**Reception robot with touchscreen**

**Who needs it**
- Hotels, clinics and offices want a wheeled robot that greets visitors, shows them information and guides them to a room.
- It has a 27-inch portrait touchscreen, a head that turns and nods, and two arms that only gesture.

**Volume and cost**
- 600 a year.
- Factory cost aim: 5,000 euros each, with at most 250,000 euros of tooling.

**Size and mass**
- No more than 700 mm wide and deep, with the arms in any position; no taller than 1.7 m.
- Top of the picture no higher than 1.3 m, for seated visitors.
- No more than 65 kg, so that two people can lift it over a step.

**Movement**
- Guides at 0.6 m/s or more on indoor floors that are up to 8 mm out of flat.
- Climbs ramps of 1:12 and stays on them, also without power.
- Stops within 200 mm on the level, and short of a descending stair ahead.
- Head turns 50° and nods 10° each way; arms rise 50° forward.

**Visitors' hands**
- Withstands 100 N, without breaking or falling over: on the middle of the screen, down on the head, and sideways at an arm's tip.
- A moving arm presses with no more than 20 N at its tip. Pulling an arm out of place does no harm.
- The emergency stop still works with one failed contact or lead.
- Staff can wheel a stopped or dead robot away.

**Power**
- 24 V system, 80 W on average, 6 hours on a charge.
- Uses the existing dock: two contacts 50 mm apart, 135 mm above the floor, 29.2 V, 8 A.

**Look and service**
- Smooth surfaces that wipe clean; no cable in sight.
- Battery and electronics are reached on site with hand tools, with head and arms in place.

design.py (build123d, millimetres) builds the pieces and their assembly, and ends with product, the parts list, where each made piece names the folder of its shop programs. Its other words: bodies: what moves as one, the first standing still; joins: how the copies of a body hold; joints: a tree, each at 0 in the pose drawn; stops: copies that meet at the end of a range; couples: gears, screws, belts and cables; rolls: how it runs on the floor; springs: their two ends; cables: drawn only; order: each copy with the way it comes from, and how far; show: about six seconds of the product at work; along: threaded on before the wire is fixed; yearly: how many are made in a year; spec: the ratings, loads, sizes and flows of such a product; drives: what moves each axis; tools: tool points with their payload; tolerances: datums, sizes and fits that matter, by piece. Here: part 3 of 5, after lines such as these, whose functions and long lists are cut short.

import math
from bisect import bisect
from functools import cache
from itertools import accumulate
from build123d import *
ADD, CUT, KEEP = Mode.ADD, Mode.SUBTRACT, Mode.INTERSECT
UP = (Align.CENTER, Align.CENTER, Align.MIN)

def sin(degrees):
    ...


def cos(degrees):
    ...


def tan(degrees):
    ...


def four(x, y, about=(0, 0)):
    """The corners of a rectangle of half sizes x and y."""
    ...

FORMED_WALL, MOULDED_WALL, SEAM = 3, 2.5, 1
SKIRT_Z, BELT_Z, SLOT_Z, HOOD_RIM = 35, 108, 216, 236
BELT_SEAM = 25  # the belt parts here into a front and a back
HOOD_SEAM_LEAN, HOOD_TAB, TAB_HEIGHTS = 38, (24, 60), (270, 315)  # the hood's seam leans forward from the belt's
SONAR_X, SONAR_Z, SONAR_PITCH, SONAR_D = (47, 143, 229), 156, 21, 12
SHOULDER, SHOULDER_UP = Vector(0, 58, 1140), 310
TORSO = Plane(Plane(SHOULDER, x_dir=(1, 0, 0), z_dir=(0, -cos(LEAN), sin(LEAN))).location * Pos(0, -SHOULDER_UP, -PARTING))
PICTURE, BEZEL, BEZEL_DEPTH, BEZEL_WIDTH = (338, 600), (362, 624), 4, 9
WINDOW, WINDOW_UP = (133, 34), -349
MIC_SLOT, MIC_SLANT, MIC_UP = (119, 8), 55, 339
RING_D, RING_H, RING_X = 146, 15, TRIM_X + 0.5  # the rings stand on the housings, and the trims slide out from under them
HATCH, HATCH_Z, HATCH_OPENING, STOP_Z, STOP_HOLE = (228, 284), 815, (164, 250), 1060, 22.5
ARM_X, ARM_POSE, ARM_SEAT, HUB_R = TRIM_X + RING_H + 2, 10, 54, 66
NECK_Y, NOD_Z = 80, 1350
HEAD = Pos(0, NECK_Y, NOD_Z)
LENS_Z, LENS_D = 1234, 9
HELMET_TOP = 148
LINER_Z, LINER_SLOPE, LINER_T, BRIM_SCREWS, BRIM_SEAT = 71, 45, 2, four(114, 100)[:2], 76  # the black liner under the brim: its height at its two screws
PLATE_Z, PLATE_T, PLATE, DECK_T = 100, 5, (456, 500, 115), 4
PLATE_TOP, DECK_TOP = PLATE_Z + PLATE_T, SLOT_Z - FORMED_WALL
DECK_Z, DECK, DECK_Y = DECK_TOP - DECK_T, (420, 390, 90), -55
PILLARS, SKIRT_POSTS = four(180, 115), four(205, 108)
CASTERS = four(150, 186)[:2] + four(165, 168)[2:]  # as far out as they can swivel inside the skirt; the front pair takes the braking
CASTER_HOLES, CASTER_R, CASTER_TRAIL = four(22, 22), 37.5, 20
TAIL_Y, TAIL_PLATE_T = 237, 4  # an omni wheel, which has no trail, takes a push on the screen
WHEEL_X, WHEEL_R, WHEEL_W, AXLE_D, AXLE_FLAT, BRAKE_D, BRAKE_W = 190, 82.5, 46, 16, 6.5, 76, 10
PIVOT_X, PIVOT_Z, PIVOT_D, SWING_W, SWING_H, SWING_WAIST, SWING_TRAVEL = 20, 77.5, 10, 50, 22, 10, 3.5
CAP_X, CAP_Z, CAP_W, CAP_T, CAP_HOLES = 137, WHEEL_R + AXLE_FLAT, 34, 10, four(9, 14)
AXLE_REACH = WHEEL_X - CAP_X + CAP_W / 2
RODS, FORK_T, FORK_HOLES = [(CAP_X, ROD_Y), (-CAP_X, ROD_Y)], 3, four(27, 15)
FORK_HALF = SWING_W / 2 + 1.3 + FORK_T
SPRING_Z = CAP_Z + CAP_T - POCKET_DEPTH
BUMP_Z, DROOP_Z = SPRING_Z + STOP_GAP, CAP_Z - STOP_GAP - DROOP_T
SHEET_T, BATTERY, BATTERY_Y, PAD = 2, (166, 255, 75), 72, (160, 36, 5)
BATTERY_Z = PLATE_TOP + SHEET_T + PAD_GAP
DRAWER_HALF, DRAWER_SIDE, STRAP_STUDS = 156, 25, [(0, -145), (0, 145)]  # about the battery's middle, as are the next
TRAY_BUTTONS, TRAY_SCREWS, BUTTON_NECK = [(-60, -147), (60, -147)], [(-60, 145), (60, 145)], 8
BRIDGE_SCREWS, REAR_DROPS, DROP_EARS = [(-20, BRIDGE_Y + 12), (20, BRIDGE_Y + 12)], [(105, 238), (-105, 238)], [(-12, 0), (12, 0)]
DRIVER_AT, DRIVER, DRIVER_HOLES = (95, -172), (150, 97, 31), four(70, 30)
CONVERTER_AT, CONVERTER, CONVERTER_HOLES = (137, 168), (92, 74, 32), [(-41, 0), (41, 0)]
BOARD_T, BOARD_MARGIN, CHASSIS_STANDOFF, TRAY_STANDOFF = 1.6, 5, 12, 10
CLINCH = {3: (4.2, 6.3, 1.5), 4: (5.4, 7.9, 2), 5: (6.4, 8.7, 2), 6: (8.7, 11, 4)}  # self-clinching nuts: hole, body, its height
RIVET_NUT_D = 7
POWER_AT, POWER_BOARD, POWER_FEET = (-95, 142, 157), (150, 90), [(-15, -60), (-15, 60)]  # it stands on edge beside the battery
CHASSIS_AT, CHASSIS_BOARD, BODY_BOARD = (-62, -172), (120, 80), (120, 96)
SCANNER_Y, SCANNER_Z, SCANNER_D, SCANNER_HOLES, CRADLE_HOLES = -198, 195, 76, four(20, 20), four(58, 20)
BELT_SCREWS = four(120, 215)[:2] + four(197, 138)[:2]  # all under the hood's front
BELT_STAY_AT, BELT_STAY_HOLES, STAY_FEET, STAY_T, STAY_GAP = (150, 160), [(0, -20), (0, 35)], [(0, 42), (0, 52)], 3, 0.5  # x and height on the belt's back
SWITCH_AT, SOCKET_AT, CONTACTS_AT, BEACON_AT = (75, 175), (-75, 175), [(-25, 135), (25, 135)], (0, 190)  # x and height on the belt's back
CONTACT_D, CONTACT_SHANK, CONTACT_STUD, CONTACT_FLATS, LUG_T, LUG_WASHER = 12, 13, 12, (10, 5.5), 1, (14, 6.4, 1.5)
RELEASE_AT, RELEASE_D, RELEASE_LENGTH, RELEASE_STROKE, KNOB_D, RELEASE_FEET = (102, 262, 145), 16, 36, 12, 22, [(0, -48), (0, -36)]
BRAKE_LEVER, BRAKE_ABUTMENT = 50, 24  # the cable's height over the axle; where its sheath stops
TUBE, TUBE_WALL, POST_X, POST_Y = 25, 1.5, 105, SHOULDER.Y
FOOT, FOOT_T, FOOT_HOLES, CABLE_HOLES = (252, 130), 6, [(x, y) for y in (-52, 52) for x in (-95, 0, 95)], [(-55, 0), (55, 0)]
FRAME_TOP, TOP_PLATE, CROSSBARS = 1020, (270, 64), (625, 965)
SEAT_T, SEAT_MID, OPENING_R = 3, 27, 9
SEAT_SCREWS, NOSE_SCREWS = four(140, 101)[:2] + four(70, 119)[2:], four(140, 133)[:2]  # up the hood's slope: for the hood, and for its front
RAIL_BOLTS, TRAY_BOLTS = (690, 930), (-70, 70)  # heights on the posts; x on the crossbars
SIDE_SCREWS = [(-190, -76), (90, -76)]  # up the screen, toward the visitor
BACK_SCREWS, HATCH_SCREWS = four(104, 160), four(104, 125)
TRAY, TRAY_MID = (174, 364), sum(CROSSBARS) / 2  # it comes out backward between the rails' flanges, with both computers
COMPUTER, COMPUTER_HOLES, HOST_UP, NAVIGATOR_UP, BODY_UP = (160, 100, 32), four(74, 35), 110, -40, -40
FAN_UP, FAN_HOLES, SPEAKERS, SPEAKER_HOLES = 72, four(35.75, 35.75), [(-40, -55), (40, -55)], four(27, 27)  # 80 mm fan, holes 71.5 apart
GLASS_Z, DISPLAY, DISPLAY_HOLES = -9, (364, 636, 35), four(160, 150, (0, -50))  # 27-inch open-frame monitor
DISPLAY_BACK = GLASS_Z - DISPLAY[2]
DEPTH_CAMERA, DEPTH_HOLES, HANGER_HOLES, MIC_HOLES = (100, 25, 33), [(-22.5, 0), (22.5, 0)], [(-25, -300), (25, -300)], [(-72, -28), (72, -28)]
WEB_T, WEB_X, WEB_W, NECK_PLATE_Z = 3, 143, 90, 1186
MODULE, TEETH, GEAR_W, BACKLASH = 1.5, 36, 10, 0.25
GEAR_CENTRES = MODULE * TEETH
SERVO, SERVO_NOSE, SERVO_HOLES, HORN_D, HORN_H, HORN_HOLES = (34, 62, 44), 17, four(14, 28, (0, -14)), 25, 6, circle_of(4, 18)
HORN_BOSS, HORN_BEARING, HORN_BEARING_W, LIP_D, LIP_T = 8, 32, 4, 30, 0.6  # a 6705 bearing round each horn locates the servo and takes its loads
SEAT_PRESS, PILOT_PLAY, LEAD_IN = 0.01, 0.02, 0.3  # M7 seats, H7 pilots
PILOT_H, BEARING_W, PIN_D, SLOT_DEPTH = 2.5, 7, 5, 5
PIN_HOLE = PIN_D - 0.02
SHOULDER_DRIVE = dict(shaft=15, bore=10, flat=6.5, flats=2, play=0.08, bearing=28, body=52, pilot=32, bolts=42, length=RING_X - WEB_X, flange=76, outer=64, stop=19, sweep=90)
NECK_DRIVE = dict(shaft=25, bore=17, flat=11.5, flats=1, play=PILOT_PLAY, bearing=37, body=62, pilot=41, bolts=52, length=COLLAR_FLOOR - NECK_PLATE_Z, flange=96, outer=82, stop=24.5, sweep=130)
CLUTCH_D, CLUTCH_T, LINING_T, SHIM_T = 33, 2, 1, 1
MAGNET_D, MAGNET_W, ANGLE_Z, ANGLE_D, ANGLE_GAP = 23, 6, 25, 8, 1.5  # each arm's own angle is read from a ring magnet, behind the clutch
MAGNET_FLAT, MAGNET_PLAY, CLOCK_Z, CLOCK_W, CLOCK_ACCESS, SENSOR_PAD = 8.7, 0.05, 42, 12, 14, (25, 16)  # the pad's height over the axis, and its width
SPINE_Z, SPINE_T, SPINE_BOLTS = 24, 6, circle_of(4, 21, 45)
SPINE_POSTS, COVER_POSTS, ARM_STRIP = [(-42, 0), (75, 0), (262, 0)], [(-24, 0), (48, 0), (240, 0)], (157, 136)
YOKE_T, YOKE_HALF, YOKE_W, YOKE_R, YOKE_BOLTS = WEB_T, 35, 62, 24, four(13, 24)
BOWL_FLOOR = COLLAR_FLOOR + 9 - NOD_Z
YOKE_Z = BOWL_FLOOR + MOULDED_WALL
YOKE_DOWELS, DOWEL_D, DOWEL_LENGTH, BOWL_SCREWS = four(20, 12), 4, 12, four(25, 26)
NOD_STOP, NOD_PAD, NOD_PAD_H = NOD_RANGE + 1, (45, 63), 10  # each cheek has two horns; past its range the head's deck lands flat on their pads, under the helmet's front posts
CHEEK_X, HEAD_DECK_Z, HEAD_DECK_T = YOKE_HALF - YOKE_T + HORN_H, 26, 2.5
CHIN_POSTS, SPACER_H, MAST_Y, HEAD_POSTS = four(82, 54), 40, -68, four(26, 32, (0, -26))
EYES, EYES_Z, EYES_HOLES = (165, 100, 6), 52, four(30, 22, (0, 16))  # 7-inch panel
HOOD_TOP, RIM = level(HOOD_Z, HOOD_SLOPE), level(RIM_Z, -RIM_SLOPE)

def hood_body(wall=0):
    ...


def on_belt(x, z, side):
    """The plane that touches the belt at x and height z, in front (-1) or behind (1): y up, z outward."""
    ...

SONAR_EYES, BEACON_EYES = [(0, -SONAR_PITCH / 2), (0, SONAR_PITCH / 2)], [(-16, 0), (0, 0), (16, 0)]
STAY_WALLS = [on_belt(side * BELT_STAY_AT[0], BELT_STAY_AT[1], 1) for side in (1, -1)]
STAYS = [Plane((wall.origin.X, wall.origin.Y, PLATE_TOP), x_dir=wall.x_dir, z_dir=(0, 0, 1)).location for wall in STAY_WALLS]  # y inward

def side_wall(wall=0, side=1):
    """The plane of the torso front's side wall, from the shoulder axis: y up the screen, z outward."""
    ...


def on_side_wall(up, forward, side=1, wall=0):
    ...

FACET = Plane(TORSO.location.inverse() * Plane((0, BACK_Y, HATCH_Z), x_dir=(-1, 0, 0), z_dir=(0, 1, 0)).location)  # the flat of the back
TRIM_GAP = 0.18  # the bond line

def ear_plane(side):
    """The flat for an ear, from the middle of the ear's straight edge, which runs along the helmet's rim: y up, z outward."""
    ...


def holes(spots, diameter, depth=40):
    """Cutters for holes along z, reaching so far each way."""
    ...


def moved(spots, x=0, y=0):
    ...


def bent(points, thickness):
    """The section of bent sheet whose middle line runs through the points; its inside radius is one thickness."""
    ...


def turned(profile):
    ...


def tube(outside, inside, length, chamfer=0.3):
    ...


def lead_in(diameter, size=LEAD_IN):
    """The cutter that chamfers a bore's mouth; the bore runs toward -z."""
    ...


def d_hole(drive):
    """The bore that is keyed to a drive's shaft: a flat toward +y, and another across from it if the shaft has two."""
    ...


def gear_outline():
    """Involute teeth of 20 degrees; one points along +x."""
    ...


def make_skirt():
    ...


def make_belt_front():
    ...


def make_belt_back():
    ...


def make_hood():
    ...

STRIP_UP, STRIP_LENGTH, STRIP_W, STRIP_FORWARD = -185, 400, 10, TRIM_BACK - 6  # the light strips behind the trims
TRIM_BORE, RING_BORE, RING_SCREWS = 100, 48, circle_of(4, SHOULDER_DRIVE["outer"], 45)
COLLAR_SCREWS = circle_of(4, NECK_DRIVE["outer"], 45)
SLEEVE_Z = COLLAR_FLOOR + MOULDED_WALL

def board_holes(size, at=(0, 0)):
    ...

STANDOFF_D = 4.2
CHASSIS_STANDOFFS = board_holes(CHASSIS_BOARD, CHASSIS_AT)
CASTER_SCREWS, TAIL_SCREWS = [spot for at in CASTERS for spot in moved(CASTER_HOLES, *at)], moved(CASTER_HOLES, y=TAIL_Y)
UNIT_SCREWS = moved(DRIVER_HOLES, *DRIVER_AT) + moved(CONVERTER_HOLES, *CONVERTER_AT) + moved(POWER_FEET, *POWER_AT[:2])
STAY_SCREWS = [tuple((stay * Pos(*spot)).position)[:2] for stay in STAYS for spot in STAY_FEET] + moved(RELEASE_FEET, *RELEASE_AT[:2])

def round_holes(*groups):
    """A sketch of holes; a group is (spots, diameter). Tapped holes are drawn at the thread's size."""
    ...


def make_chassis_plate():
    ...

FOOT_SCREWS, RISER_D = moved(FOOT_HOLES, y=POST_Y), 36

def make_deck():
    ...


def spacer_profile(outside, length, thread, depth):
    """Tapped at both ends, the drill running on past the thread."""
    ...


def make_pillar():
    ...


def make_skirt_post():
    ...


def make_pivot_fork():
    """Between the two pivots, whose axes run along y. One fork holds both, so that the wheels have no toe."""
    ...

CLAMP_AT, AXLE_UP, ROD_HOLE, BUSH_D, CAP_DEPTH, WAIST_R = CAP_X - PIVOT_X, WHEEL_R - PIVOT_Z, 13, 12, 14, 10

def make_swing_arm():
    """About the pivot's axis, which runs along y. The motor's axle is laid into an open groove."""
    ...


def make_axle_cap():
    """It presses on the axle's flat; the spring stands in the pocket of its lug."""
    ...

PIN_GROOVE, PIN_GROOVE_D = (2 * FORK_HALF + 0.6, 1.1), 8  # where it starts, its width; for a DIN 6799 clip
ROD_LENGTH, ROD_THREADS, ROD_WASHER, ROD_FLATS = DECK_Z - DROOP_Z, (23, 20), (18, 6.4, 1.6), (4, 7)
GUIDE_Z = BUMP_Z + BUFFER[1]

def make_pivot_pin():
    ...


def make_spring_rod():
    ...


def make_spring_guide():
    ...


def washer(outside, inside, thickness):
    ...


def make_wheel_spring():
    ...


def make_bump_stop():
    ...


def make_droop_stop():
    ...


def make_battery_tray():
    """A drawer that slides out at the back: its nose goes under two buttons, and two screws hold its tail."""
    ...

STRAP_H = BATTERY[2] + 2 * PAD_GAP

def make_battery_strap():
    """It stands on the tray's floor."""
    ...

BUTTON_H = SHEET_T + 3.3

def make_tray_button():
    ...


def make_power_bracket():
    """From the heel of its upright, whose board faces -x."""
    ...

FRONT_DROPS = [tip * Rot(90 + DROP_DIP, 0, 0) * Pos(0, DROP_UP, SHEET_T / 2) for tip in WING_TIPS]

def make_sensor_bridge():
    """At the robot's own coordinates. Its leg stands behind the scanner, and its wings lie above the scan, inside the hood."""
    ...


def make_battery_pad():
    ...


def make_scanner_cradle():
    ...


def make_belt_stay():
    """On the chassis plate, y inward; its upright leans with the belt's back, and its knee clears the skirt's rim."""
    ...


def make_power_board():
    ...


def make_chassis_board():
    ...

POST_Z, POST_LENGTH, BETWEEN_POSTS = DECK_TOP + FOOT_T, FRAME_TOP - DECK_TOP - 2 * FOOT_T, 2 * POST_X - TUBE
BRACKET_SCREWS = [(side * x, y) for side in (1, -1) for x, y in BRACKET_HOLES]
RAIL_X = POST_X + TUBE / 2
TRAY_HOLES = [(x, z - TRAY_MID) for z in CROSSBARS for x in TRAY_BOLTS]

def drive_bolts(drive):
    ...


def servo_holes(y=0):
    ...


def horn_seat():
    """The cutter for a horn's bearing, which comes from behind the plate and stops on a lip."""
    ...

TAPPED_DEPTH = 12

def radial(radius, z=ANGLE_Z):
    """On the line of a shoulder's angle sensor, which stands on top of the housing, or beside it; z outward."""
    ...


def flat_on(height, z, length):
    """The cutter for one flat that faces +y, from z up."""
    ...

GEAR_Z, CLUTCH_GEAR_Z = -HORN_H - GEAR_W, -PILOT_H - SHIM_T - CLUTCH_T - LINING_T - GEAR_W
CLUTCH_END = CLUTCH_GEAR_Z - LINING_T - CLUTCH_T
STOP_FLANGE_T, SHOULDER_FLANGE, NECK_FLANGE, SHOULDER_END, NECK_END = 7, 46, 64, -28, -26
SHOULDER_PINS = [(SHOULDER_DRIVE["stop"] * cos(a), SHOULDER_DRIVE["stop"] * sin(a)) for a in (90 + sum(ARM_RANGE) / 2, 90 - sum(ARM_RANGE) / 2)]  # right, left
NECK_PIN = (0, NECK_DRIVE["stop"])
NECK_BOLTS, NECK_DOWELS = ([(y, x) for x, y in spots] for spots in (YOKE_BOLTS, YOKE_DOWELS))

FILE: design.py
DOWEL_PRESS, DOWEL_SLIP, DOWEL_POSITION = DOWEL_D - 0.02, DOWEL_D + 0.03, 0.04
SHAFT_TOP = ARM_X - WEB_X + SPINE_Z


def shaft_profile(drive, end, flange, head):
    shaft, bore, collar = drive["shaft"], drive["bore"], drive["length"] + 1
    return [(bore, end, 0.5), (shaft, end, 0.8), (shaft, drive["length"]), (shaft + 4, drive["length"]), (shaft + 4, collar), (flange, collar, 0.5), *head, (bore, head[-1][1], 0.5)]


STOP_FLANGE_TOP = SHOULDER_DRIVE["length"] + 1 + STOP_FLANGE_T
SHOULDER_SHAFT = shaft_profile(SHOULDER_DRIVE, SHOULDER_END, SHOULDER_FLANGE, [(SHOULDER_FLANGE, STOP_FLANGE_TOP, 0.5), (30, STOP_FLANGE_TOP), (30, SHAFT_TOP, 0.5)])
NECK_SHAFT = shaft_profile(NECK_DRIVE, NECK_END, NECK_FLANGE, [(NECK_FLANGE, NOD_Z + YOKE_Z - NECK_PLATE_Z, 0.5)])
FLAT_END = -WEB_T


def shaft(drive, profile, pins):
    with BuildPart() as part:
        add(turned(profile))
        with PolarLocations(0, drive["flats"]), Locations((0, drive["flat"], FLAT_END)):  # the flats that drive the gear or the clutch plates
            Box(drive["shaft"], 5, 40, align=(Align.CENTER, Align.MIN, Align.MAX), mode=CUT)
        add([Pos(0, 0, drive["length"] + 6) * hole for hole in holes(pins, PIN_HOLE, 6)], mode=CUT)
    return part.part


def make_shoulder_shaft():
    with BuildPart() as part:
        add(shaft(SHOULDER_DRIVE, SHOULDER_SHAFT, SHOULDER_PINS))
        add(flat_on(SHOULDER_DRIVE["flat"], CLOCK_Z - CLOCK_W / 2, CLOCK_W), mode=CUT)
        add([Pos(0, 0, SHAFT_TOP) * hole for hole in holes(SPINE_BOLTS, 4, TAPPED_DEPTH)], mode=CUT)
    return part.part


def make_neck_shaft():
    with BuildPart() as part:
        add(shaft(NECK_DRIVE, NECK_SHAFT, [NECK_PIN]))
        add([Pos(0, 0, NECK_DRIVE["length"] + 6) * hole for hole in holes(NECK_BOLTS, 4, 6) + holes(NECK_DOWELS, DOWEL_PRESS, 6)], mode=CUT)
    return part.part


def sleeve_between(drive):
    """Between the inner rings, so that the nut loads neither bearing's balls."""
    return tube(drive["shaft"] + 4, drive["shaft"] + 1, drive["length"] + PILOT_H - 2 * BEARING_W)


SPACER_Z, SPACER_BORE, SPACER_D, SPACER_COLLAR = BEARING_W - PILOT_H, SHOULDER_DRIVE["shaft"] + 0.08, SHOULDER_DRIVE["shaft"] + 4, MAGNET_D + 1  # reamed 19/32 inch
SPACER_LENGTH, MAGNET_SEAT, COLLAR_END = (z - SPACER_Z for z in (SHOULDER_DRIVE["length"] - BEARING_W, ANGLE_Z + MAGNET_W / 2, CLOCK_Z + CLOCK_W / 2))
SHOULDER_SPACER = [(SPACER_BORE, 0, 0.3), (SPACER_D, 0, 0.3), (SPACER_D, MAGNET_SEAT), (SPACER_COLLAR, MAGNET_SEAT, 0.3), (SPACER_COLLAR, COLLAR_END, 0.3), (SPACER_D, COLLAR_END),
                   (SPACER_D, SPACER_LENGTH, 0.3), (SPACER_BORE, SPACER_LENGTH, 0.3)]


def make_shoulder_spacer():
    """It fits the shaft closely, and carries the magnet against its collar."""
    with BuildPart() as spacer:
        add(turned(SHOULDER_SPACER))
        add([flat_on(MAGNET_FLAT, 0, MAGNET_SEAT), radial(SPACER_COLLAR / 2, CLOCK_Z - SPACER_Z) * holes([(0, 0)], 4, 8)[0]], mode=CUT)
    return spacer.part


def make_ring_magnet():
    with BuildSketch() as bore:
        Circle(SPACER_D / 2 + MAGNET_PLAY)
        split(bisect_by=Plane.XZ.offset(-MAGNET_FLAT - MAGNET_PLAY))
    with BuildPart() as magnet:
        Cylinder(MAGNET_D / 2, MAGNET_W, align=UP)
        extrude(bore.sketch, amount=MAGNET_W, mode=CUT)
    return magnet.part


def make_neck_spacer():
    return turned(sleeve_between(NECK_DRIVE))


BOSS_BORE, CLUTCH_GEAR_BORE = HORN_BOSS + PILOT_PLAY, SHOULDER_DRIVE["shaft"] + 0.1


def make_servo_gear():
    with BuildPart() as gear:
        extrude(gear_outline(), amount=GEAR_W)
        add(holes([(0, 0)], BOSS_BORE) + holes(HORN_HOLES, 3.4), mode=CUT)
    return gear.part


def make_clutch_gear():
    with BuildPart() as gear:
        extrude(gear_outline(), amount=GEAR_W)
        add(holes([(0, 0)], CLUTCH_GEAR_BORE), mode=CUT)
    return gear.part


def make_neck_gear():
    with BuildPart() as gear:
        extrude(gear_outline(), amount=GEAR_W)
        extrude(d_hole(NECK_DRIVE), amount=GEAR_W, mode=CUT)
    return gear.part


def make_clutch_plate():
    with BuildPart() as plate:
        with BuildSketch():
            Circle(CLUTCH_D / 2)
            add(d_hole(SHOULDER_DRIVE), mode=CUT)
        extrude(amount=CLUTCH_T)
    return plate.part


def make_clutch_lining():
    return washer(CLUTCH_D, SHOULDER_DRIVE["shaft"] + 0.4, LINING_T)


NECK_COLLAR = tube(NECK_DRIVE["shaft"] + 4, NECK_DRIVE["shaft"] + 1, HORN_H - PILOT_H, 0.1)


def make_gear_collar():
    return turned(NECK_COLLAR)


FELT_RING = (55, SHOULDER_FLANGE - 0.6, 3)


def make_felt_ring():
    return washer(*FELT_RING)


def make_arm_spine():
    """Widest at the shaft: 100 N sideways at the arm's tip stresses it evenly."""
    edge = [(SPINE_POSTS[0][0] - 10, 18), (0, 41), (SPINE_POSTS[-1][0] + 12, 14)]
    with BuildPart() as spine:
        with BuildSketch() as outline:
            Polygon(*((x, -y) for x, y in edge), *edge[::-1], align=None)
            fillet(outline.vertices(), 10)
            add(round_holes(([(0, 0)], SHOULDER_DRIVE["bore"]), (SPINE_BOLTS, 4.5), (SPINE_POSTS, 3.2), (COVER_POSTS, 3)), mode=CUT)
        extrude(amount=SPINE_T)
    return spine.part


# ---------------------------------------------------------------- head frame, about the crossing of the two axes
def yoke_cheek(side, openings):
    """Half of the yoke that the head nods in."""
    leg, floor = side * (YOKE_HALF - YOKE_T / 2), YOKE_Z + YOKE_T / 2
    horn = [(NOD_PAD[1], HEAD_DECK_Z - NOD_PAD_H), (NOD_PAD[1], HEAD_DECK_Z), (NOD_PAD[0], HEAD_DECK_Z)]
    edge = [(YOKE_W / 2, floor - 5), (YOKE_W / 2, -YOKE_R), *((y * cos(NOD_STOP) + z * sin(NOD_STOP), z * cos(NOD_STOP) - y * sin(NOD_STOP)) for y, z in horn)]
    with BuildPart() as cheek:
        extrude(Plane.XZ * bent([(side * 2, floor), (leg, floor), (leg, 25)], YOKE_T), amount=NOD_PAD[1] + 10, both=True)
        with BuildSketch(Plane.YZ) as view:
            Polygon(*edge, (0, YOKE_R), *((-y, z) for y, z in edge[::-1]), align=None)
            fillet([corner for corner in view.vertices() if corner.Y > floor], 3)
            add(openings, mode=CUT)
        extrude(amount=YOKE_HALF, both=True, mode=KEEP)
        add([Pos(0, 0, floor) * hole for hole in holes([(0, 0)], 24, 3) + holes(YOKE_BOLTS, 4.5, 3) + holes(YOKE_DOWELS, DOWEL_SLIP, 3) + holes(BOWL_SCREWS, 3, 3)], mode=CUT)
        add([Plane((*spot, YOKE_Z), z_dir=(0, 0, -1)) * lead_in(DOWEL_SLIP) for spot in YOKE_DOWELS], mode=CUT)
    return cheek.part


ON_CHEEK = Plane((YOKE_HALF - YOKE_T, 0, 0), x_dir=(0, -1, 0), z_dir=(-1, 0, 0)).location


def servo_cheek_as_bent():
    return yoke_cheek(1, servo_holes())


def make_servo_cheek():
    with BuildPart() as cheek:
        add(servo_cheek_as_bent())
        add(ON_CHEEK * horn_seat(), mode=CUT)
    return cheek.part


def make_pivot_cheek():
    return yoke_cheek(-1, round_holes(([(0, 0)], 5.2)))


NOD_SEAT, HEAD_WAY, HEAD_WAY_D = 16 - SEAT_PRESS, (0, -38), 20  # for the F688 bearing; the eye display's lead comes up here, with its plug
NOD_BORES = [(-CHEEK_X - HEAD_DECK_T, NOD_SEAT), (CHEEK_X, BOSS_BORE)]  # where the bearing and the horn's boss go in

def make_head_deck():
    cheek, top = CHEEK_X + HEAD_DECK_T / 2, HEAD_DECK_Z + HEAD_DECK_T / 2
    wing_x, wing_y = CHIN_POSTS[-1]
    with BuildPart() as deck:
        with BuildSketch(Plane.XY.offset(HEAD_DECK_Z)):
            with Locations((0, -2)):
                RectangleRounded(2 * CHEEK_X - 10, 2 * wing_y + 20, 4)
            with Locations((0, -wing_y), (0, wing_y)):
                SlotOverall(2 * wing_x + 16, 16)
        extrude(amount=HEAD_DECK_T)
        extrude(Plane.XZ * bent([(-cheek, -17), (-cheek, top), (cheek, top), (cheek, -17)], HEAD_DECK_T), amount=wing_y - 12, both=True)  # the cheeks stiffen it as far as the stops
        chamfer(deck.edges().filter_by(Axis.X).group_by(Axis.Z)[0], 25)
        add([Pos(0, 0, top) * hole for hole in holes(CHIN_POSTS + HEAD_POSTS, 3.4, 3) + holes(YOKE_BOLTS, 8, 3) + holes([HEAD_WAY], HEAD_WAY_D, 3)], mode=CUT)
        extrude([Plane.YZ * hole for hole in round_holes((HORN_HOLES, 3.4), ([(0, 0)], BOSS_BORE))], amount=CHEEK_X + 5, mode=CUT)
        extrude([Plane.YZ * hole for hole in round_holes(([(0, 0)], NOD_SEAT))], amount=-CHEEK_X - 5, mode=CUT)
        add([Plane((x, 0, 0), z_dir=(-1, 0, 0)) * lead_in(bore) for x, bore in NOD_BORES], mode=CUT)
    return deck.part


HEAD_POST_Z = HEAD_DECK_Z + HEAD_DECK_T + SHEET_T
HEAD_POST = (8, HELMET_TOP - MOULDED_WALL - HEAD_POST_Z, 3, 9)


def make_head_post():
    return turned(spacer_profile(*HEAD_POST))


def make_head_mast():
    """It holds the eye display; the helmet's posts clamp its foot to the deck."""
    foot, front = HEAD_POST_Z - SHEET_T / 2, MAST_Y + SHEET_T / 2
    with BuildPart() as mast:
        extrude(Plane.YZ * bent([(HEAD_POSTS[-1][1] + 8, foot), (front, foot), (front, EYES_Z + EYES[1] / 2 - 2)], SHEET_T), amount=38, both=True)
        add([Pos(0, 0, foot) * hole for hole in holes(HEAD_POSTS, 3.4, 3) + holes(YOKE_BOLTS[:2], 8, 3) + holes([HEAD_WAY], HEAD_WAY_D, 3)], mode=CUT)
        add([Plane.XZ.offset(-front) * hole for hole in holes(moved(EYES_HOLES, y=EYES_Z), 3.4, 3) + holes([(0, EYES_Z + 16)], 30, 3)], mode=CUT)
    return mast.part


NOD_BEARING_X = CHEEK_X + HEAD_DECK_T + 1.1
NOD_COLLAR = NOD_BEARING_X - 5 - YOKE_HALF  # the screw clamps the bearing's inner ring against it
NOD_PIN = [(5.2, 0, 0.2), (10.5, 0, 0.3), (10.5, NOD_COLLAR), (7.98, NOD_COLLAR), (7.98, NOD_COLLAR + 4.8, 0.4), (5.2, NOD_COLLAR + 4.8, 0.2)]


def make_nod_pin():
    return turned(NOD_PIN)


# ---------------------------------------------------------------- bought parts, to their catalogue sizes
PITCH = {3: 0.5, 4: 0.7, 5: 0.8, 6: 1, 8: 1.25}
BUTTON_HEAD, CAP_HEAD = {3: (5.7, 1.65), 4: (7.6, 2.2), 5: (9.5, 2.75), 6: (10.5, 3.3), 8: (14, 4.4)}, {3: (5.5, 3), 4: (7, 4), 5: (8.5, 5), 6: (10, 6), 8: (13, 8)}
KEY, NUTS = {3: 2, 4: 2.5, 5: 3, 6: 4, 8: 5}, {4: (7, 5), 5: (8, 6.2), 6: (10, 7)}


@cache
def make_screw(name):
    """The head bears on z = 0, and the shank points to -z."""
    standard, size = name.split()
    d, length = map(float, size.lstrip("M").split("x"))
    if standard == "ISO10642":
        head, top = [(d, -0.62 * d), (2.24 * d, 0)], 0
    elif standard == "ISO4026":
        head, top = [(d, 0)], 0
    elif standard == "ISO4762":
        across, top = CAP_HEAD[d]
        head = [(d, 0), (across, 0), (across, top, 0.1 * d)]
    else:
        across, top = BUTTON_HEAD.get(d, (1.9 * d, 0.8 * d))
        head = [(d, 0), (across, 0), (across, 0.2 * top), (0.8 * across, 0.7 * top), (0.5 * across, top)]
    with BuildPart() as screw:
        add(turned([(0, -length), (d, -length, 0.12 * d), *head, (0, top)]))
        with BuildSketch(Plane.XY.offset(top)):
            RegularPolygon((d / 2 if standard == "ISO4026" else KEY.get(d, 0.6 * d)) / 2, 6, major_radius=False)
        extrude(amount=-0.35 * d, mode=CUT)
    return screw.part


def hexagon(across, height, bore=0):
    with BuildPart() as part:
        with BuildSketch():
            RegularPolygon(across / 2, 6, major_radius=False)
            if bore:
                Circle(bore / 2, mode=CUT)
        extrude(amount=height)
    return part.part


@cache
def make_nut(d):
    across, height = NUTS[d]
    with BuildPart() as nut:
        add(hexagon(across, 0.75 * height, d))
        add(washer(0.9 * across, d, height))
    return nut.part


@cache
def make_clinch_nut(d):
    shank, body, height = CLINCH[d]
    return turned([(d, -0.9), (shank, -0.9), (shank, 0), (body, 0), (body, height), (d, height)])


def make_rivet_nut():
    return turned([(5, -12), (RIVET_NUT_D, -12, 0.4), (RIVET_NUT_D, 0), (5.6, 0), (5.6, -4), (5, -4)])


def make_screen_gasket():
    """Foam tape round the picture; the bezel's lip squeezes it by a third."""
    with BuildPart() as gasket:
        with BuildSketch():
            Rectangle(PICTURE[0] + 14, PICTURE[1] + 14)
            Rectangle(PICTURE[0] + 2, PICTURE[1] + 2, mode=CUT)
        extrude(amount=3)
    return gasket.part


def make_lock_nut(d, outside, height):  # DIN 981
    with BuildPart() as nut:
        add(washer(outside, d, height))
        with PolarLocations(outside / 2, 4):
            Box(4, 4, height, align=UP, mode=CUT)
    return nut.part


def make_clip():  # DIN 6799, 8
    with BuildPart() as clip:
        add(washer(16, 8, 1))
        with Locations((6, 0)):
            Box(12, 6.6, 3, mode=CUT)
    return clip.part


def make_bush():
    return turned([(PIVOT_D + 0.04, -10), (BUSH_D + 0.06, -10, 0.3), (BUSH_D + 0.06, 0), (18, 0), (18, 1), (PIVOT_D + 0.04, 1)])


def make_grommet(hole, depth):
    """It is a little larger than its hole."""
    return turned([(hole - 3, -depth), (hole + 0.3, -depth, 0.4), (hole + 0.3, 0), (hole + 3, 0), (hole + 3, 1.5, 0.5), (hole - 3, 1.5, 0.5)])


def make_head_spacer():
    with BuildPart() as spacer:
        add(hexagon(5.5, SPACER_H))
        with Locations((0, 0, -6)):
            Cylinder(1.5, 6, align=UP)
        add(Pos(0, 0, SPACER_H) * holes([(0, 0)], 3, 8)[0], mode=CUT)
    return spacer.part


def inner_ring(bore, outside, width=BEARING_W):
    return washer(bore + 0.32 * (outside - bore), bore, width)


def outer_ring(bore, outside, width=BEARING_W):
    return washer(outside, bore + 0.32 * (outside - bore) + 0.1, width)


def make_nod_outer_ring():
    return turned([(10.7, 0), (18, 0), (18, 1.1), (16, 1.1), (16, 5), (10.7, 5)])


def make_hub_stator():
    """The axle runs along x, outward; its flat faces up. The drum beside the hub holds the spring brake."""
    face = -WHEEL_W / 2
    with BuildPart() as stator:
        add(Plane.YZ * turned([(0, -AXLE_REACH), (AXLE_D, -AXLE_REACH, 1), (AXLE_D, face - BRAKE_W), (BRAKE_D, face - BRAKE_W, 1), (BRAKE_D, face), (40, face), (40, -15), (104, -15), (104, 13), (0, 13)]))
        with Locations((face - BRAKE_W - 1, 0, AXLE_FLAT)):
            Box(60, AXLE_D, 5, align=(Align.MAX, Align.CENTER, Align.MIN), mode=CUT)
        with Locations([(face - BRAKE_W / 2, y) for y in (0, BRAKE_ABUTMENT)]):  # the release lever, and the stop for its cable's sheath
            Box(6, 8, BRAKE_LEVER + 5, align=UP)
    return stator.part


def make_hub_rotor():
    half = WHEEL_W / 2
    with BuildPart() as rotor:
        add(Plane.YZ * turned([(0, 14), (105, 14), (105, -16), (40.2, -16), (40.2, -half + 1), (130, -half + 1, 1), (130, half, 1), (116, half), (108, half - 3), (40, half - 3), (34, half), (0, half)]))
    return rotor.part


def make_tyre():
    with BuildPart() as tyre:
        add(Plane.YZ * washer(2 * WHEEL_R, 130, WHEEL_W - 4).moved(Pos(0, 0, 2 - WHEEL_W / 2)))
        fillet(tyre.edges().filter_by(GeomType.CIRCLE).sort_by(SortBy.RADIUS)[-2:], 11)
    return tyre.part


CASTER_PLATE_T = 3


def make_caster_plate(thickness=CASTER_PLATE_T):
    with BuildPart() as plate:
        with BuildSketch():
            RectangleRounded(60, 60, 7)
            add(round_holes((CASTER_HOLES, 5.5)), mode=CUT)
        extrude(amount=-thickness)
    return plate.part


def make_caster_fork():
    """About its swivel, from the floor; the wheel trails toward +y."""
    top = PLATE_Z - CASTER_PLATE_T - 0.1
    with BuildPart() as fork:
        with BuildSketch(Plane.YZ):
            Polygon((-20, top - 8), (-20, top - 18), (CASTER_TRAIL - 9, CASTER_R - 8), (CASTER_TRAIL + 9, CASTER_R - 8), (CASTER_TRAIL + 9, CASTER_R + 6), (20, top - 8), align=None)
        extrude(amount=15.5, both=True)
        with Locations((0, 0, top - 11)):
            Box(26, 120, 120, align=(Align.CENTER, Align.CENTER, Align.MAX), mode=CUT)
        with Locations((0, 0, top - 8)):
            Cylinder(23, 8, align=UP)
        add(Plane.YZ * holes([(CASTER_TRAIL, CASTER_R)], 8, 17)[0])
    return fork.part


def make_caster_wheel():
    with BuildPart() as wheel:
        add(Plane.YZ * washer(2 * CASTER_R, 8.1, 25.6).moved(Pos(0, 0, -12.8)))
        fillet(wheel.edges().filter_by(GeomType.CIRCLE).sort_by(SortBy.RADIUS)[-2:], 7)
    return wheel.part


def make_tail_fork():
    """A rigid fork, from the floor."""
    top = PLATE_Z - TAIL_PLATE_T
    with BuildPart() as fork:
        with BuildSketch(Plane.YZ):
            Polygon((-26, top), (-9, CASTER_R - 8), (9, CASTER_R - 8), (26, top), align=None)
        extrude(amount=15.5, both=True)
        Box(26, 120, top, align=UP, mode=CUT)
        add([Pos(0, 0, PLATE_Z) * make_caster_plate(TAIL_PLATE_T), Plane.YZ * holes([(0, CASTER_R)], 8, 17)[0]])
    return fork.part


def make_tail_wheel():
    roller, count = 6, 8
    with BuildPart() as wheel:
        for side in (1, -1):
            with BuildPart(mode=Mode.PRIVATE) as row:
                Torus(CASTER_R - roller, roller)
                with PolarLocations(CASTER_R - roller, count, side * 90 / count):
                    Box(3 * roller, 4, 3 * roller, mode=CUT)
            add(Plane.YZ.offset(side * 6.5) * row.part)
        add(Plane.YZ.offset(-12.8) * washer(2 * CASTER_R - 17, 8.1, 25.6))
    return wheel.part


def block(size, radius=2, sockets=()):
    """A case that stands on z = 0; a socket is (x, y, z, length, width, height) of its mouth."""
    with BuildPart() as case:
        with BuildSketch():
            RectangleRounded(size[0], size[1], radius)
        extrude(amount=size[2])
        for x, y, z, *mouth in sockets:
            with Locations((x, y, z)):
                Box(*mouth, mode=CUT)
    return case.part


def finned_unit(size, foot_holes, body, sockets):
    """A case with cooling fins on a 2 mm foot."""
    with BuildPart() as unit:
        add(block((*size[:2], 2), 3))
        add(block((*body, size[2]), 3, sockets))
        with Locations((0, 0, size[2])), GridLocations(8, 1, int(body[0] // 8) - 1, 1):
            Box(4, body[1], 8, mode=CUT)
        Box(*(side + 4 for side in body), 2, mode=CUT)  # it stands on the ends of its foot
        add(holes(foot_holes, 4.5), mode=CUT)
    return unit.part


def make_motor_driver():
    return finned_unit(DRIVER, DRIVER_HOLES, (128, DRIVER[1]), [(x, DRIVER[1] / 2, 14, 22, 8, 10) for x in (-45, -15, 15, 45)])


def make_converter():
    return finned_unit(CONVERTER, CONVERTER_HOLES, (70, CONVERTER[1]), [(x, -CONVERTER[1] / 2, 14, 18, 8, 10) for x in (-14, 14)])


@cache
def make_computer():
    return finned_unit(COMPUTER, COMPUTER_HOLES, (136, COMPUTER[1]), [(x, side * COMPUTER[1] / 2, 14, 14, 8, 7) for x in range(-50, 51, 20) for side in (-1, 1)])


def make_battery():
    return block(BATTERY, 5, [(-50, BATTERY[1] / 2, BATTERY[2] - 16, 16, 10, 9)])


def make_scanner():
    with BuildPart() as scanner:
        add(turned([(0, 0), (SCANNER_D, 0, 1), (SCANNER_D, 22, 1), (SCANNER_D - 10, 22), (SCANNER_D - 12, 41, 2), (0, 41)]))
        add(holes(SCANNER_HOLES, 3, 6), mode=CUT)
    return scanner.part


def make_drop_sensor():
    with BuildPart() as sensor:
        add(block((32, 12, 2), 4))
        add(block((17, 12, 14)))
        add(holes(DROP_EARS, 3.4), mode=CUT)
    return sensor.part


def behind_belt(eyes, diameter, size):
    """A sensor whose eyes stand in holes of the belt, from its outer face."""
    with BuildPart() as sensor:
        with Locations((0, 0, -size[2] - FORMED_WALL - 1)):
            add(block(size))
        with Locations(Pos(0, 0, -FORMED_WALL - 1)), Locations(eyes):
            add(turned([(0, 0), (diameter, 0), (diameter, FORMED_WALL + 1, 0.4), (diameter - 3, FORMED_WALL + 1), (diameter - 4, FORMED_WALL), (0, FORMED_WALL)]))
    return sensor.part


def make_sonar():
    return behind_belt(SONAR_EYES, SONAR_D - 0.1, (16, 40, 10))


def make_beacon_receiver():
    return behind_belt(BEACON_EYES, 7.9, (48, 14, 8))


def panel_part(shank, depth, flange, cap):
    """A switch or socket that goes through a wall from z = 0; flange and cap are (diameter, height)."""
    return turned([(0, -depth), (shank, -depth, 0.8), (shank, 0), (flange[0], 0), (flange[0], flange[1], 0.5), (cap[0], flange[1]), (cap[0], flange[1] + cap[1], 0.4), (0, flange[1] + cap[1])])


def make_release_barrel():
    with BuildPart() as barrel:
        add(panel_part(RELEASE_D, RELEASE_LENGTH, (20, 3), (12, 12)))
        add(holes([(0, 0)], 6.1, 24), mode=CUT)
    return barrel.part


def make_release_knob():
    return turned([(0, -23.9), (6, -23.9), (6, 15.1), (10, 15.1), (10, 29), (KNOB_D, 30), (KNOB_D, 34, 1), (0, 34)])


LUG_LENGTH = 20


def make_contact_lug():
    """Its barrel points along y."""
    with BuildPart() as lug:
        add(washer(12, 6.4, LUG_T))
        with Locations((0, 8)):
            Box(4, 8, LUG_T, align=UP)
        add(Pos(0, LUG_LENGTH, LUG_T / 2) * Plane.XZ.location * washer(5, 2.6, 9))
    return lug.part


def make_stop_button():
    return turned([(0, -42), (22, -42, 1), (22, 0), (29, 0), (29, 7, 1), (20, 7), (20, 14), (40, 14), (40, 19), (32, 24), (14, 26), (0, 26)])


def make_display():
    """From its back; the glass lies on its front."""
    with BuildPart() as display:
        add(block((*DISPLAY[:2], DISPLAY[2] - 3), 4, [(x, 190, 0, 16, 8, 12) for x in (-30, 0, 30)]))
        add(holes(DISPLAY_HOLES + HANGER_HOLES, 4, 8), mode=CUT)
        add([Plane.XZ.offset(-DISPLAY[1] / 2) * hole for hole in holes(moved(MIC_HOLES, y=-DISPLAY_BACK), 3, 7)], mode=CUT)
    return display.part


def make_depth_camera():
    with BuildPart() as camera:
        add(block(DEPTH_CAMERA, 10))
        add([Pos(0, 0, DEPTH_CAMERA[2]) * hole for hole in holes([(-30, 0), (-10, 0), (8, 0), (30, 0)], 9, 1)], mode=CUT)
        add(holes(DEPTH_HOLES, 3, 6), mode=CUT)
    return camera.part


def make_microphone_bar():
    """It stands on the display's top edge, with its four ports toward -y."""
    with BuildPart() as bar:
        add(block((156, 12, 2), 4))
        add(block((130, 16, 28), 2, [(x, -8, MIC_UP - DISPLAY[1] / 2, 4, 2, 4) for x in (-45, -15, 15, 45)]))
        add(holes([(x, 0) for x, _ in MIC_HOLES], 3.4), mode=CUT)
    return bar.part


def make_face_camera():
    return turned([(0, -12), (LENS_D - 0.1, -12), (LENS_D - 0.1, 0, 0.4), (5, 0), (4, -0.8), (0, -0.8)])


def make_eye_display():
    with BuildPart() as panel:
        add(block(EYES, 2, [(0, 16, 0, 13, 7, 4)]))  # the recess takes a USB-C plug
        add(holes(EYES_HOLES, 3, 4.5), mode=CUT)
    return panel.part


def make_fan():
    with BuildPart() as fan:
        add(block((80, 80, 25), 4))
        add(holes([(0, 0)], 76) + holes(FAN_HOLES, 4.4), mode=CUT)
        Cylinder(16, 24, align=UP)
        Box(78, 4, 2, align=UP)
        Box(4, 78, 2, align=UP)
        with Locations((0, 0, 13)), PolarLocations(25.5, 7):
            Box(22, 20, 1.2, rotation=(40, 0, 0))
    return fan.part


def make_speaker():
    with BuildPart() as speaker:
        add(block((66, 66, 28), 5))
        add(turned([(0, 0), (54, 0), (18, 9), (0, 6)]), mode=CUT)
        add(holes(SPEAKER_HOLES, 3.3, 11), mode=CUT)
    return speaker.part


def make_servo():
    """Its output face is z = 0, and the horn stands toward -z."""
    with BuildPart() as case:
        with Locations((0, SERVO_NOSE - SERVO[1] / 2)):
            add(block(SERVO, 3, [(0, -SERVO[1] / 2, SERVO[2] - 8, 12, 6, 6)]))
        add(holes(SERVO_HOLES, 3, 7), mode=CUT)
    return case.part


def make_horn():
    with BuildPart() as horn:
        add(turned([(0, -0.1), (HORN_D, -0.1), (HORN_D, -HORN_H, 0.4), (HORN_BOSS, -HORN_H), (HORN_BOSS, -HORN_H - 2, 0.4), (0, -HORN_H - 2)]))
        add(holes(HORN_HOLES, 3), mode=CUT)
    return horn.part


# ---------------------------------------------------------------- where the copies go
SIDES = (1, -1)  # right, then left, as the visitor sees them
OVER = Rot(180, 0, 0)
ON_TORSO = TORSO.location
ON_BACK = ON_TORSO * FACET.location


def at(spots, z=0, frame=Location(), turn=Location()):
    """A place for each spot, at height z in the frame."""
    return [frame * Pos(*spot, z) * turn for spot in spots]


def within(frames, spots=((0, 0),), z=0, turn=Location()):
    return [place for frame in frames for place in at(spots, z, frame, turn)]


def facing(point, way):
    """A place whose z points that way."""
    return Plane(point, z_dir=way).location


def on_flank(side, height):
    """The place of a tab across the hood's seam, whose corners rest on the inside of the flank."""
    middle = BELT_SEAM - (height - HOOD_RIM) * tan(HOOD_SEAM_LEAN), height
    rays = [Axis((0, y, z), (side, 0, 0)) for y, z in four(HOOD_TAB[1] / 2, HOOD_TAB[0] / 2, middle)]
    a, b, c, d = (max((hit for hit, _ in hood_body(FORMED_WALL).find_intersection_points(ray)), key=lambda hit: side * hit.X) for ray in rays)
    inward = (c - b).cross(d - a).normalized() * side
    return Plane((a + b + c + d) / 4, x_dir=(b + d - a - c).cross(inward), z_dir=inward).offset(0.1).location


PIVOTS = [Pos(side * PIVOT_X, 0, PIVOT_Z) for side in SIDES]
SWINGS = [pivot * Rot(0, 0, 90 - 90 * side) for pivot, side in zip(PIVOTS, SIDES)]
WHEELS = within(SWINGS, [(WHEEL_X - PIVOT_X, 0)], AXLE_UP)
CAPS = at([(side * CAP_X, 0) for side in SIDES], CAP_Z)
PINS = [pivot * Plane((0, -FORK_HALF, 0), x_dir=(0, 0, 1), z_dir=(0, 1, 0)).location for pivot in PIVOTS]
BUSHES = [pivot * facing((0, end * SWING_W / 2, 0), (0, end, 0)) for pivot in PIVOTS for end in SIDES]
DRAWER = Pos(0, BATTERY_Y, PLATE_TOP)
PADS = [*at([(-55, 0), (55, 0)], SHEET_T, DRAWER), DRAWER * Pos(0, 0, SHEET_T + STRAP_H - PAD[2])]
BOARD_Z = PLATE_Z + CHASSIS_STANDOFF
ON_BRACKET = Plane(POWER_AT, x_dir=(0, -1, 0), z_dir=(-1, 0, 0)).location
POWER, CHASSIS = ON_BRACKET * Pos(0, 0, TRAY_STANDOFF), Pos(*CHASSIS_AT, BOARD_Z)
DROPS = FRONT_DROPS + at(REAR_DROPS, PLATE_Z, turn=OVER)
TABS = [on_flank(side, height) for height in TAB_HEIGHTS for side in SIDES]
CONTACTS = [on_belt(*spot, 1).location for spot in CONTACTS_AT]
LUGS = within(CONTACTS, z=-CONTACT_SHANK - LUG_T)
RELEASE = Plane(RELEASE_AT, x_dir=(1, 0, 0), z_dir=(0, 1, 0)).location
SWITCH, SOCKET, BEACON = (on_belt(*spot, 1).location for spot in (SWITCH_AT, SOCKET_AT, BEACON_AT))
POSTS = at([(side * POST_X, POST_Y) for side in SIDES], POST_Z)
ON_TRAY = Plane((0, POST_Y + TUBE / 2, TRAY_MID), x_dir=(-1, 0, 0), z_dir=(0, 1, 0)).location
HOST, NAVIGATOR = ON_TRAY * Pos(0, HOST_UP, SHEET_T), ON_TRAY * Pos(0, NAVIGATOR_UP) * OVER
BODY = ON_TRAY * Pos(0, BODY_UP, TRAY_STANDOFF)
ON_DISPLAY = ON_TORSO * Pos(0, 0, DISPLAY_BACK)
MICROPHONES = ON_TORSO * Pos(0, DISPLAY[1] / 2, MIC_HOLES[0][1]) * Rot(-90, 0, 0)
STOP = ON_BACK * Pos(0, STOP_Z - HATCH_Z)
SHOULDERS = [Plane((side * WEB_X, SHOULDER.Y, SHOULDER.Z), x_dir=(0, side, 0), z_dir=(side, 0, 0)).location for side in SIDES]
SWUNG = [shoulder * Rot(0, 0, -side * ARM_POSE) for shoulder, side in zip(SHOULDERS, SIDES)]
ARMS = within(SWUNG, z=ARM_X - WEB_X, turn=Rot(0, 0, -90))
INLAYS = within(ARMS, z=ARM_SEAT, turn=Rot(0, 0, -90))
RINGS = within(SHOULDERS, z=RING_X - WEB_X)
NECK = Pos(0, NECK_Y, NECK_PLATE_Z) * Rot(0, 0, 90)
NOD_SERVO = HEAD * ON_CHEEK
SERVOS = within([*SHOULDERS, NECK], [(0, -GEAR_CENTRES)]) + [NOD_SERVO]
HORNS = within(SERVOS[:3], turn=Rot(0, 0, 180 / TEETH)) + [NOD_SERVO]
SHOULDER_SEATS = [place for frame in SHOULDERS for z in (-PILOT_H, SHOULDER_DRIVE["length"] - BEARING_W) for place in within([frame], z=z)]
NECK_SEATS = [NECK * Pos(0, 0, z) for z in (-PILOT_H, NECK_DRIVE["length"] - BEARING_W)]
CLUTCH_PLATES = [frame * Pos(0, 0, z) for frame in SWUNG for z in (CLUTCH_GEAR_Z + GEAR_W + LINING_T, CLUTCH_END)]
LININGS = [frame * Pos(0, 0, z) for frame in SWUNG for z in (CLUTCH_GEAR_Z + GEAR_W, CLUTCH_GEAR_Z - LINING_T)]
DISC_Z = CLUTCH_END - 1.3
HORN_SEATS = within(SERVOS, z=-LIP_T - HORN_BEARING_W)
ANGLE_SENSORS, ANGLE_NUTS = ([frame * radial(radius) for frame in SHOULDERS] for radius in (MAGNET_D / 2 + ANGLE_GAP, SENSOR_PAD[0]))
ANGLE_LENGTH = 30
STOP_PINS = [frame * Pos(*spot, drive["length"] + 1 + STOP_FLANGE_T - 11.5)
             for frame, spot, drive in zip([*SWUNG, NECK], [*SHOULDER_PINS, NECK_PIN], (SHOULDER_DRIVE, SHOULDER_DRIVE, NECK_DRIVE))]
NOD_BEARING = HEAD * facing((-NOD_BEARING_X, 0, 0), (1, 0, 0))
NOD_PIVOT = HEAD * facing((-YOKE_HALF, 0, 0), (-1, 0, 0))
EARS = [HEAD * ear_plane(side).location for side in SIDES]
ON_MAST = HEAD * Plane((0, MAST_Y, EYES_Z), x_dir=(1, 0, 0), z_dir=(0, -1, 0)).location
TRIMS = [ON_TORSO * side_wall(-TRIM_GAP, side).location for side in SIDES]
STRIPS = [ON_TORSO * on_side_wall(STRIP_UP, STRIP_FORWARD, side, -0.04).location for side in SIDES]

# Screws that go into tapped metal are set with removable threadlocker; the other threads have lock nuts.
SCREWS = {
    "Caster screw": ("ISO7380 M5x8", at(CASTER_SCREWS, PLATE_Z - CASTER_PLATE_T, turn=OVER)),
    "Tail screw": ("ISO7380 M5x8", at(TAIL_SCREWS, PLATE_Z - TAIL_PLATE_T, turn=OVER)),  # they end 1 under the battery's drawer
    "Fork screw": ("ISO7380 M5x8", at(FORK_HOLES, PLATE_Z - FORK_T, turn=OVER)),
    "Axle screw": ("ISO4762 M5x20", within(CAPS, CAP_HOLES, CAP_T)),
    "Button screw": ("ISO7380 M5x10", at(TRAY_BUTTONS, BUTTON_H, DRAWER)),
    "Battery screw": ("ISO7380 M5x8", at(TRAY_SCREWS, SHEET_T, DRAWER)),
    "Drop sensor screw": ("ISO7380 M3x6", within(DROPS, DROP_EARS, 2)),
    "Bridge screw": ("ISO7380 M4x6", at(BRIDGE_SCREWS, DECK_TOP + SHEET_T)),
    "Unit screw": ("ISO7380 M4x6", at(UNIT_SCREWS, PLATE_TOP + 2)),
    "Board screw": ("ISO7380 M3x6", at(CHASSIS_STANDOFFS, BOARD_Z + BOARD_T) + at(board_holes(POWER_BOARD), BOARD_T, POWER) + at(board_holes(BODY_BOARD), BOARD_T, BODY)),
    "Skirt post screw": ("ISO7380 M5x12", at(SKIRT_POSTS, PLATE_TOP) + at(SKIRT_POSTS, SKIRT_Z, turn=OVER)),
    "Pillar screw": ("ISO7380 M8x16", at(PILLARS, PLATE_Z, turn=OVER) + at(PILLARS, DECK_TOP)),
    "Scanner screw": ("ISO7380 M3x6", at(moved(SCANNER_HOLES, y=SCANNER_Y), SCANNER_Z - SHEET_T, turn=OVER)),
    "Cradle screw": ("ISO7380 M3x5", at(moved(CRADLE_HOLES, y=SCANNER_Y), DECK_Z - SHEET_T, turn=OVER)),
    "Belt screw": ("ISO7380 M4x8", at(BELT_SCREWS, SLOT_Z)),
    "Stay screw": ("ISO7380 M4x8", at(STAY_SCREWS, PLATE_TOP + STAY_T)),
    "Belt back screw": ("ISO7380 M4x10", within([wall.location for wall in STAY_WALLS], BELT_STAY_HOLES)),
    "Foot screw": ("ISO4762 M6x16", at(FOOT_SCREWS, POST_Z)),
    "Hood screw": ("ISO7380 M4x10", at(SEAT_SCREWS + NOSE_SCREWS, 0, HOOD_TOP.location)),
    "Computer screw": ("ISO7380 M4x8", within([HOST, NAVIGATOR], COMPUTER_HOLES, 2)),
    "Tray screw": ("ISO7380 M5x12", at(TRAY_HOLES, SHEET_T, ON_TRAY)),
    "Rail screw": ("ISO7380 M5x12", [facing((side * (RAIL_X + SHEET_T), POST_Y, z), (side, 0, 0)) for side in SIDES for z in RAIL_BOLTS]),
    "Display screw": ("ISO7380 M4x8", at(HANGER_HOLES + DISPLAY_HOLES, -SHEET_T, ON_DISPLAY, OVER)),
    "Camera screw": ("ISO7380 M3x6", at(moved(DEPTH_HOLES, y=WINDOW_UP), -SHEET_T, ON_DISPLAY, OVER)),
    "Microphone screw": ("ISO7380 M3x6", at([(x, 0) for x, _ in MIC_HOLES], 2, MICROPHONES)),
    "Housing screw": ("ISO7380 M4x10", within(SHOULDERS, drive_bolts(SHOULDER_DRIVE), -WEB_T, OVER) + at(drive_bolts(NECK_DRIVE), -WEB_T, NECK, OVER)),
    "Servo screw": ("ISO7380 M3x8", within(SERVOS, SERVO_HOLES, -WEB_T, OVER)),
    "Gear screw": ("ISO4762 M3x14", within(HORNS[:3], HORN_HOLES, GEAR_Z, OVER)),
    "Bracket screw": ("ISO4762 M5x12", at(moved(BRACKET_SCREWS, y=POST_Y), FRAME_TOP - FOOT_T, turn=OVER)),
    "Neck plate screw": ("ISO7380 M5x10", at(moved(BRACKET_SCREWS, y=POST_Y), NECK_PLATE_Z)),
    "Side screw": ("ISO7380 M4x8", [ON_TORSO * on_side_wall(*spot, side).location for side in SIDES for spot in SIDE_SCREWS]),
    "Back screw": ("ISO7380 M4x8", at(BACK_SCREWS, 0, ON_BACK)),
    "Hatch screw": ("ISO7380 M4x12", at(HATCH_SCREWS, FORMED_WALL, ON_BACK)),
    "Fan screw": ("ISO7380 M4x35", at(moved(FAN_HOLES, y=FAN_UP), FORMED_WALL, ON_BACK)),
    "Speaker screw": ("TAPPING 4.2x13", at([spot for middle in SPEAKERS for spot in moved(SPEAKER_HOLES, *middle)], FORMED_WALL, ON_BACK)),
    "Ring screw": ("ISO7380 M4x12", within(RINGS, RING_SCREWS, MOULDED_WALL)),
    "Collar screw": ("ISO7380 M4x12", at(moved(COLLAR_SCREWS, y=NECK_Y), SLEEVE_Z + 2)),
    "Mast screw": ("ISO7380 M3x6", at(EYES_HOLES, -SHEET_T, ON_MAST, OVER)),
    "Head post screw": ("ISO7380 M3x10", at(HEAD_POSTS, HEAD_DECK_Z, HEAD, OVER)),
    "Horn screw": ("ISO7380 M3x8", at(HORN_HOLES, -HORN_H - HEAD_DECK_T, NOD_SERVO, OVER)),
    "Nod screw": ("ISO7380 M5x20", [NOD_BEARING * OVER]),
    "Spacer screw": ("ISO7380 M3x8", at(CHIN_POSTS, HEAD_DECK_Z + HEAD_DECK_T, HEAD)),
    "Yoke screw": ("ISO4762 M4x12", at(YOKE_BOLTS, YOKE_Z + YOKE_T, HEAD)),
    "Helmet screw": ("ISO7380 M3x8", at(HEAD_POSTS, HELMET_TOP, HEAD)),
    "Spine screw": ("TAPPING 2.9x13", within(ARMS, SPINE_POSTS, SPINE_Z + SPINE_T)),
    "Shaft screw": ("ISO4762 M4x12", within(ARMS, SPINE_BOLTS, SPINE_Z + SPINE_T)),
    "Arm screw": ("ISO10642 M3x30", within(ARMS, COVER_POSTS, ARM_SEAT)),
    "Magnet set screw": ("ISO4026 M4x5", [frame * radial(SHOULDER_DRIVE["flat"] + 5, CLOCK_Z) for frame in SWUNG]),

    "Bowl screw": ("ISO7380 M3x6", at(BOWL_SCREWS, BOWL_FLOOR, HEAD, OVER)),
    "Brim screw": ("TAPPING 2.9x9.5", at(BRIM_SCREWS, BRIM_SEAT, HEAD, OVER)),
}
RIVET_NUTS = within(SCREWS["Tray screw"][1] + SCREWS["Rail screw"][1], z=-SHEET_T)


def nuts_of(name, grip):
    """Where the nuts of these screws stand, so far under their heads."""
    return within(SCREWS[name][1], z=-grip, turn=OVER)


CLINCHED = {
    "Deck nut": (6, nuts_of("Foot screw", FOOT_T + DECK_T)),
    "Stay nut": (4, nuts_of("Belt back screw", FORMED_WALL + STAY_GAP + STAY_T)),
    "Bridge nut": (3, within(FRONT_DROPS, DROP_EARS, -SHEET_T, OVER)),
    "Seat nut": (4, nuts_of("Hood screw", FORMED_WALL + SEAT_T)),
    "Tray nut": (4, nuts_of("Computer screw", 2 + SHEET_T)),
    "Rail nut": (4, nuts_of("Side screw", FORMED_WALL + SHEET_T) + nuts_of("Back screw", FORMED_WALL + SHEET_T) + nuts_of("Hatch screw", 2 * FORMED_WALL + SHEET_T)),
    "Bracket nut": (5, nuts_of("Bracket screw", FOOT_T + WEB_T) + nuts_of("Neck plate screw", 2 * WEB_T)),
}


def copies(places, shape):
    return [place * shape for place in places]


def screws(name):
    standard, places = SCREWS[name]
    return copies(places, make_screw(standard))


def clinch_nuts(name):
    d, places = CLINCHED[name]
    return copies(places, make_clinch_nut(d))


def behind(places, depth=FORMED_WALL + 0.05):
    """For the nut on the inside of a formed wall."""
    return within(places, z=-depth, turn=OVER)


if __name__ == "__main__":
    assembly = Compound(children=[
        Pos(0, 0, PLATE_Z) * make_chassis_plate(),  # Chassis plate-1
        *copies(at(CASTERS, PLATE_Z), make_caster_plate()),  # Caster plate
        *copies(at(CASTERS), make_caster_fork()),  # Caster fork
        *copies(at(moved(CASTERS, y=CASTER_TRAIL), CASTER_R), make_caster_wheel()),  # Caster wheel
        Pos(0, TAIL_Y) * make_tail_fork(),  # Tail fork-1
        Pos(0, TAIL_Y, CASTER_R) * make_tail_wheel(),  # Tail wheel-1
        Pos(0, 0, PIVOT_Z) * make_pivot_fork(),  # Pivot fork-1
        *copies(SWINGS, make_swing_arm()),  # Swing arm
        *copies(BUSHES, make_bush()),  # Pivot bush
        *copies(PINS, make_pivot_pin()),  # Pivot pin
        *copies(within(PINS, z=PIN_GROOVE[0] + 0.05), make_clip()),  # Pivot clip
        *copies(WHEELS, make_hub_stator()),  # Hub motor stator
        *copies(WHEELS, make_hub_rotor()),  # Hub motor rotor
        *copies(WHEELS, make_tyre()),  # Tyre
        *copies(CAPS, make_axle_cap()),  # Axle cap
        *copies(at(RODS, SPRING_Z), make_wheel_spring()),  # Wheel spring
        *copies(at(RODS, DROOP_Z), make_spring_rod()),  # Spring rod
        *copies(at(RODS, GUIDE_Z), make_spring_guide()),  # Spring guide
        *copies(at(RODS, BUMP_Z), make_bump_stop()),  # Bump stop
        *copies(at(RODS, DROOP_Z), make_droop_stop()),  # Droop stop
        *copies(at(RODS, DROOP_Z, turn=OVER), washer(*ROD_WASHER)),  # Rod washer
        *copies(at(RODS, DECK_TOP) + at(RODS, DROOP_Z - ROD_WASHER[2], turn=OVER), make_nut(6)),  # Rod nut
        DRAWER * make_battery_tray(),  # Battery tray-1
        *copies(at(TRAY_BUTTONS, 0, DRAWER), make_tray_button()),  # Tray button
        *copies(PADS, make_battery_pad()),  # Battery pad
        Pos(0, BATTERY_Y, BATTERY_Z) * make_battery(),  # Battery-1
        DRAWER * Pos(0, 0, SHEET_T) * make_battery_strap(),  # Battery strap-1
        *copies(at(STRAP_STUDS, 0, DRAWER), turned([(0, 0), (5, 0), (5, 12, 0.6), (0, 12)])),  # Strap stud
        *copies(at(STRAP_STUDS, 2 * SHEET_T, DRAWER), make_nut(5)),  # Strap nut
        make_sensor_bridge(),  # Sensor bridge-1
        *copies(DROPS, make_drop_sensor()),  # Drop sensor
        Pos(*DRIVER_AT, PLATE_TOP) * make_motor_driver(),  # Motor driver-1
        Pos(*CONVERTER_AT, PLATE_TOP) * make_converter(),  # Converter-1
        *copies(at(CHASSIS_STANDOFFS, PLATE_Z), washer(STANDOFF_D, 3, CHASSIS_STANDOFF)),  # Chassis standoff
        Pos(*POWER_AT[:2], PLATE_TOP) * make_power_bracket(),  # Power bracket-1
        POWER * make_power_board(),  # Power board-1
        CHASSIS * make_chassis_board(),  # Chassis board-1
        *copies(at(PILLARS, PLATE_TOP), make_pillar()),  # Pillar
        *copies(at(SKIRT_POSTS, SKIRT_Z + FORMED_WALL), make_skirt_post()),  # Skirt post
        Pos(0, 0, DECK_Z) * make_deck(),  # Deck-1
        Pos(0, SCANNER_Y, SCANNER_Z) * make_scanner_cradle(),  # Scanner cradle-1
        Pos(0, SCANNER_Y, SCANNER_Z) * make_scanner(),  # Laser scanner-1
        make_skirt(),  # Skirt-1
        make_belt_front(),  # Belt front-1
        make_belt_back(),  # Belt back-1
        *copies(STAYS, make_belt_stay()),  # Belt stay
        make_hood(),  # Hood-1
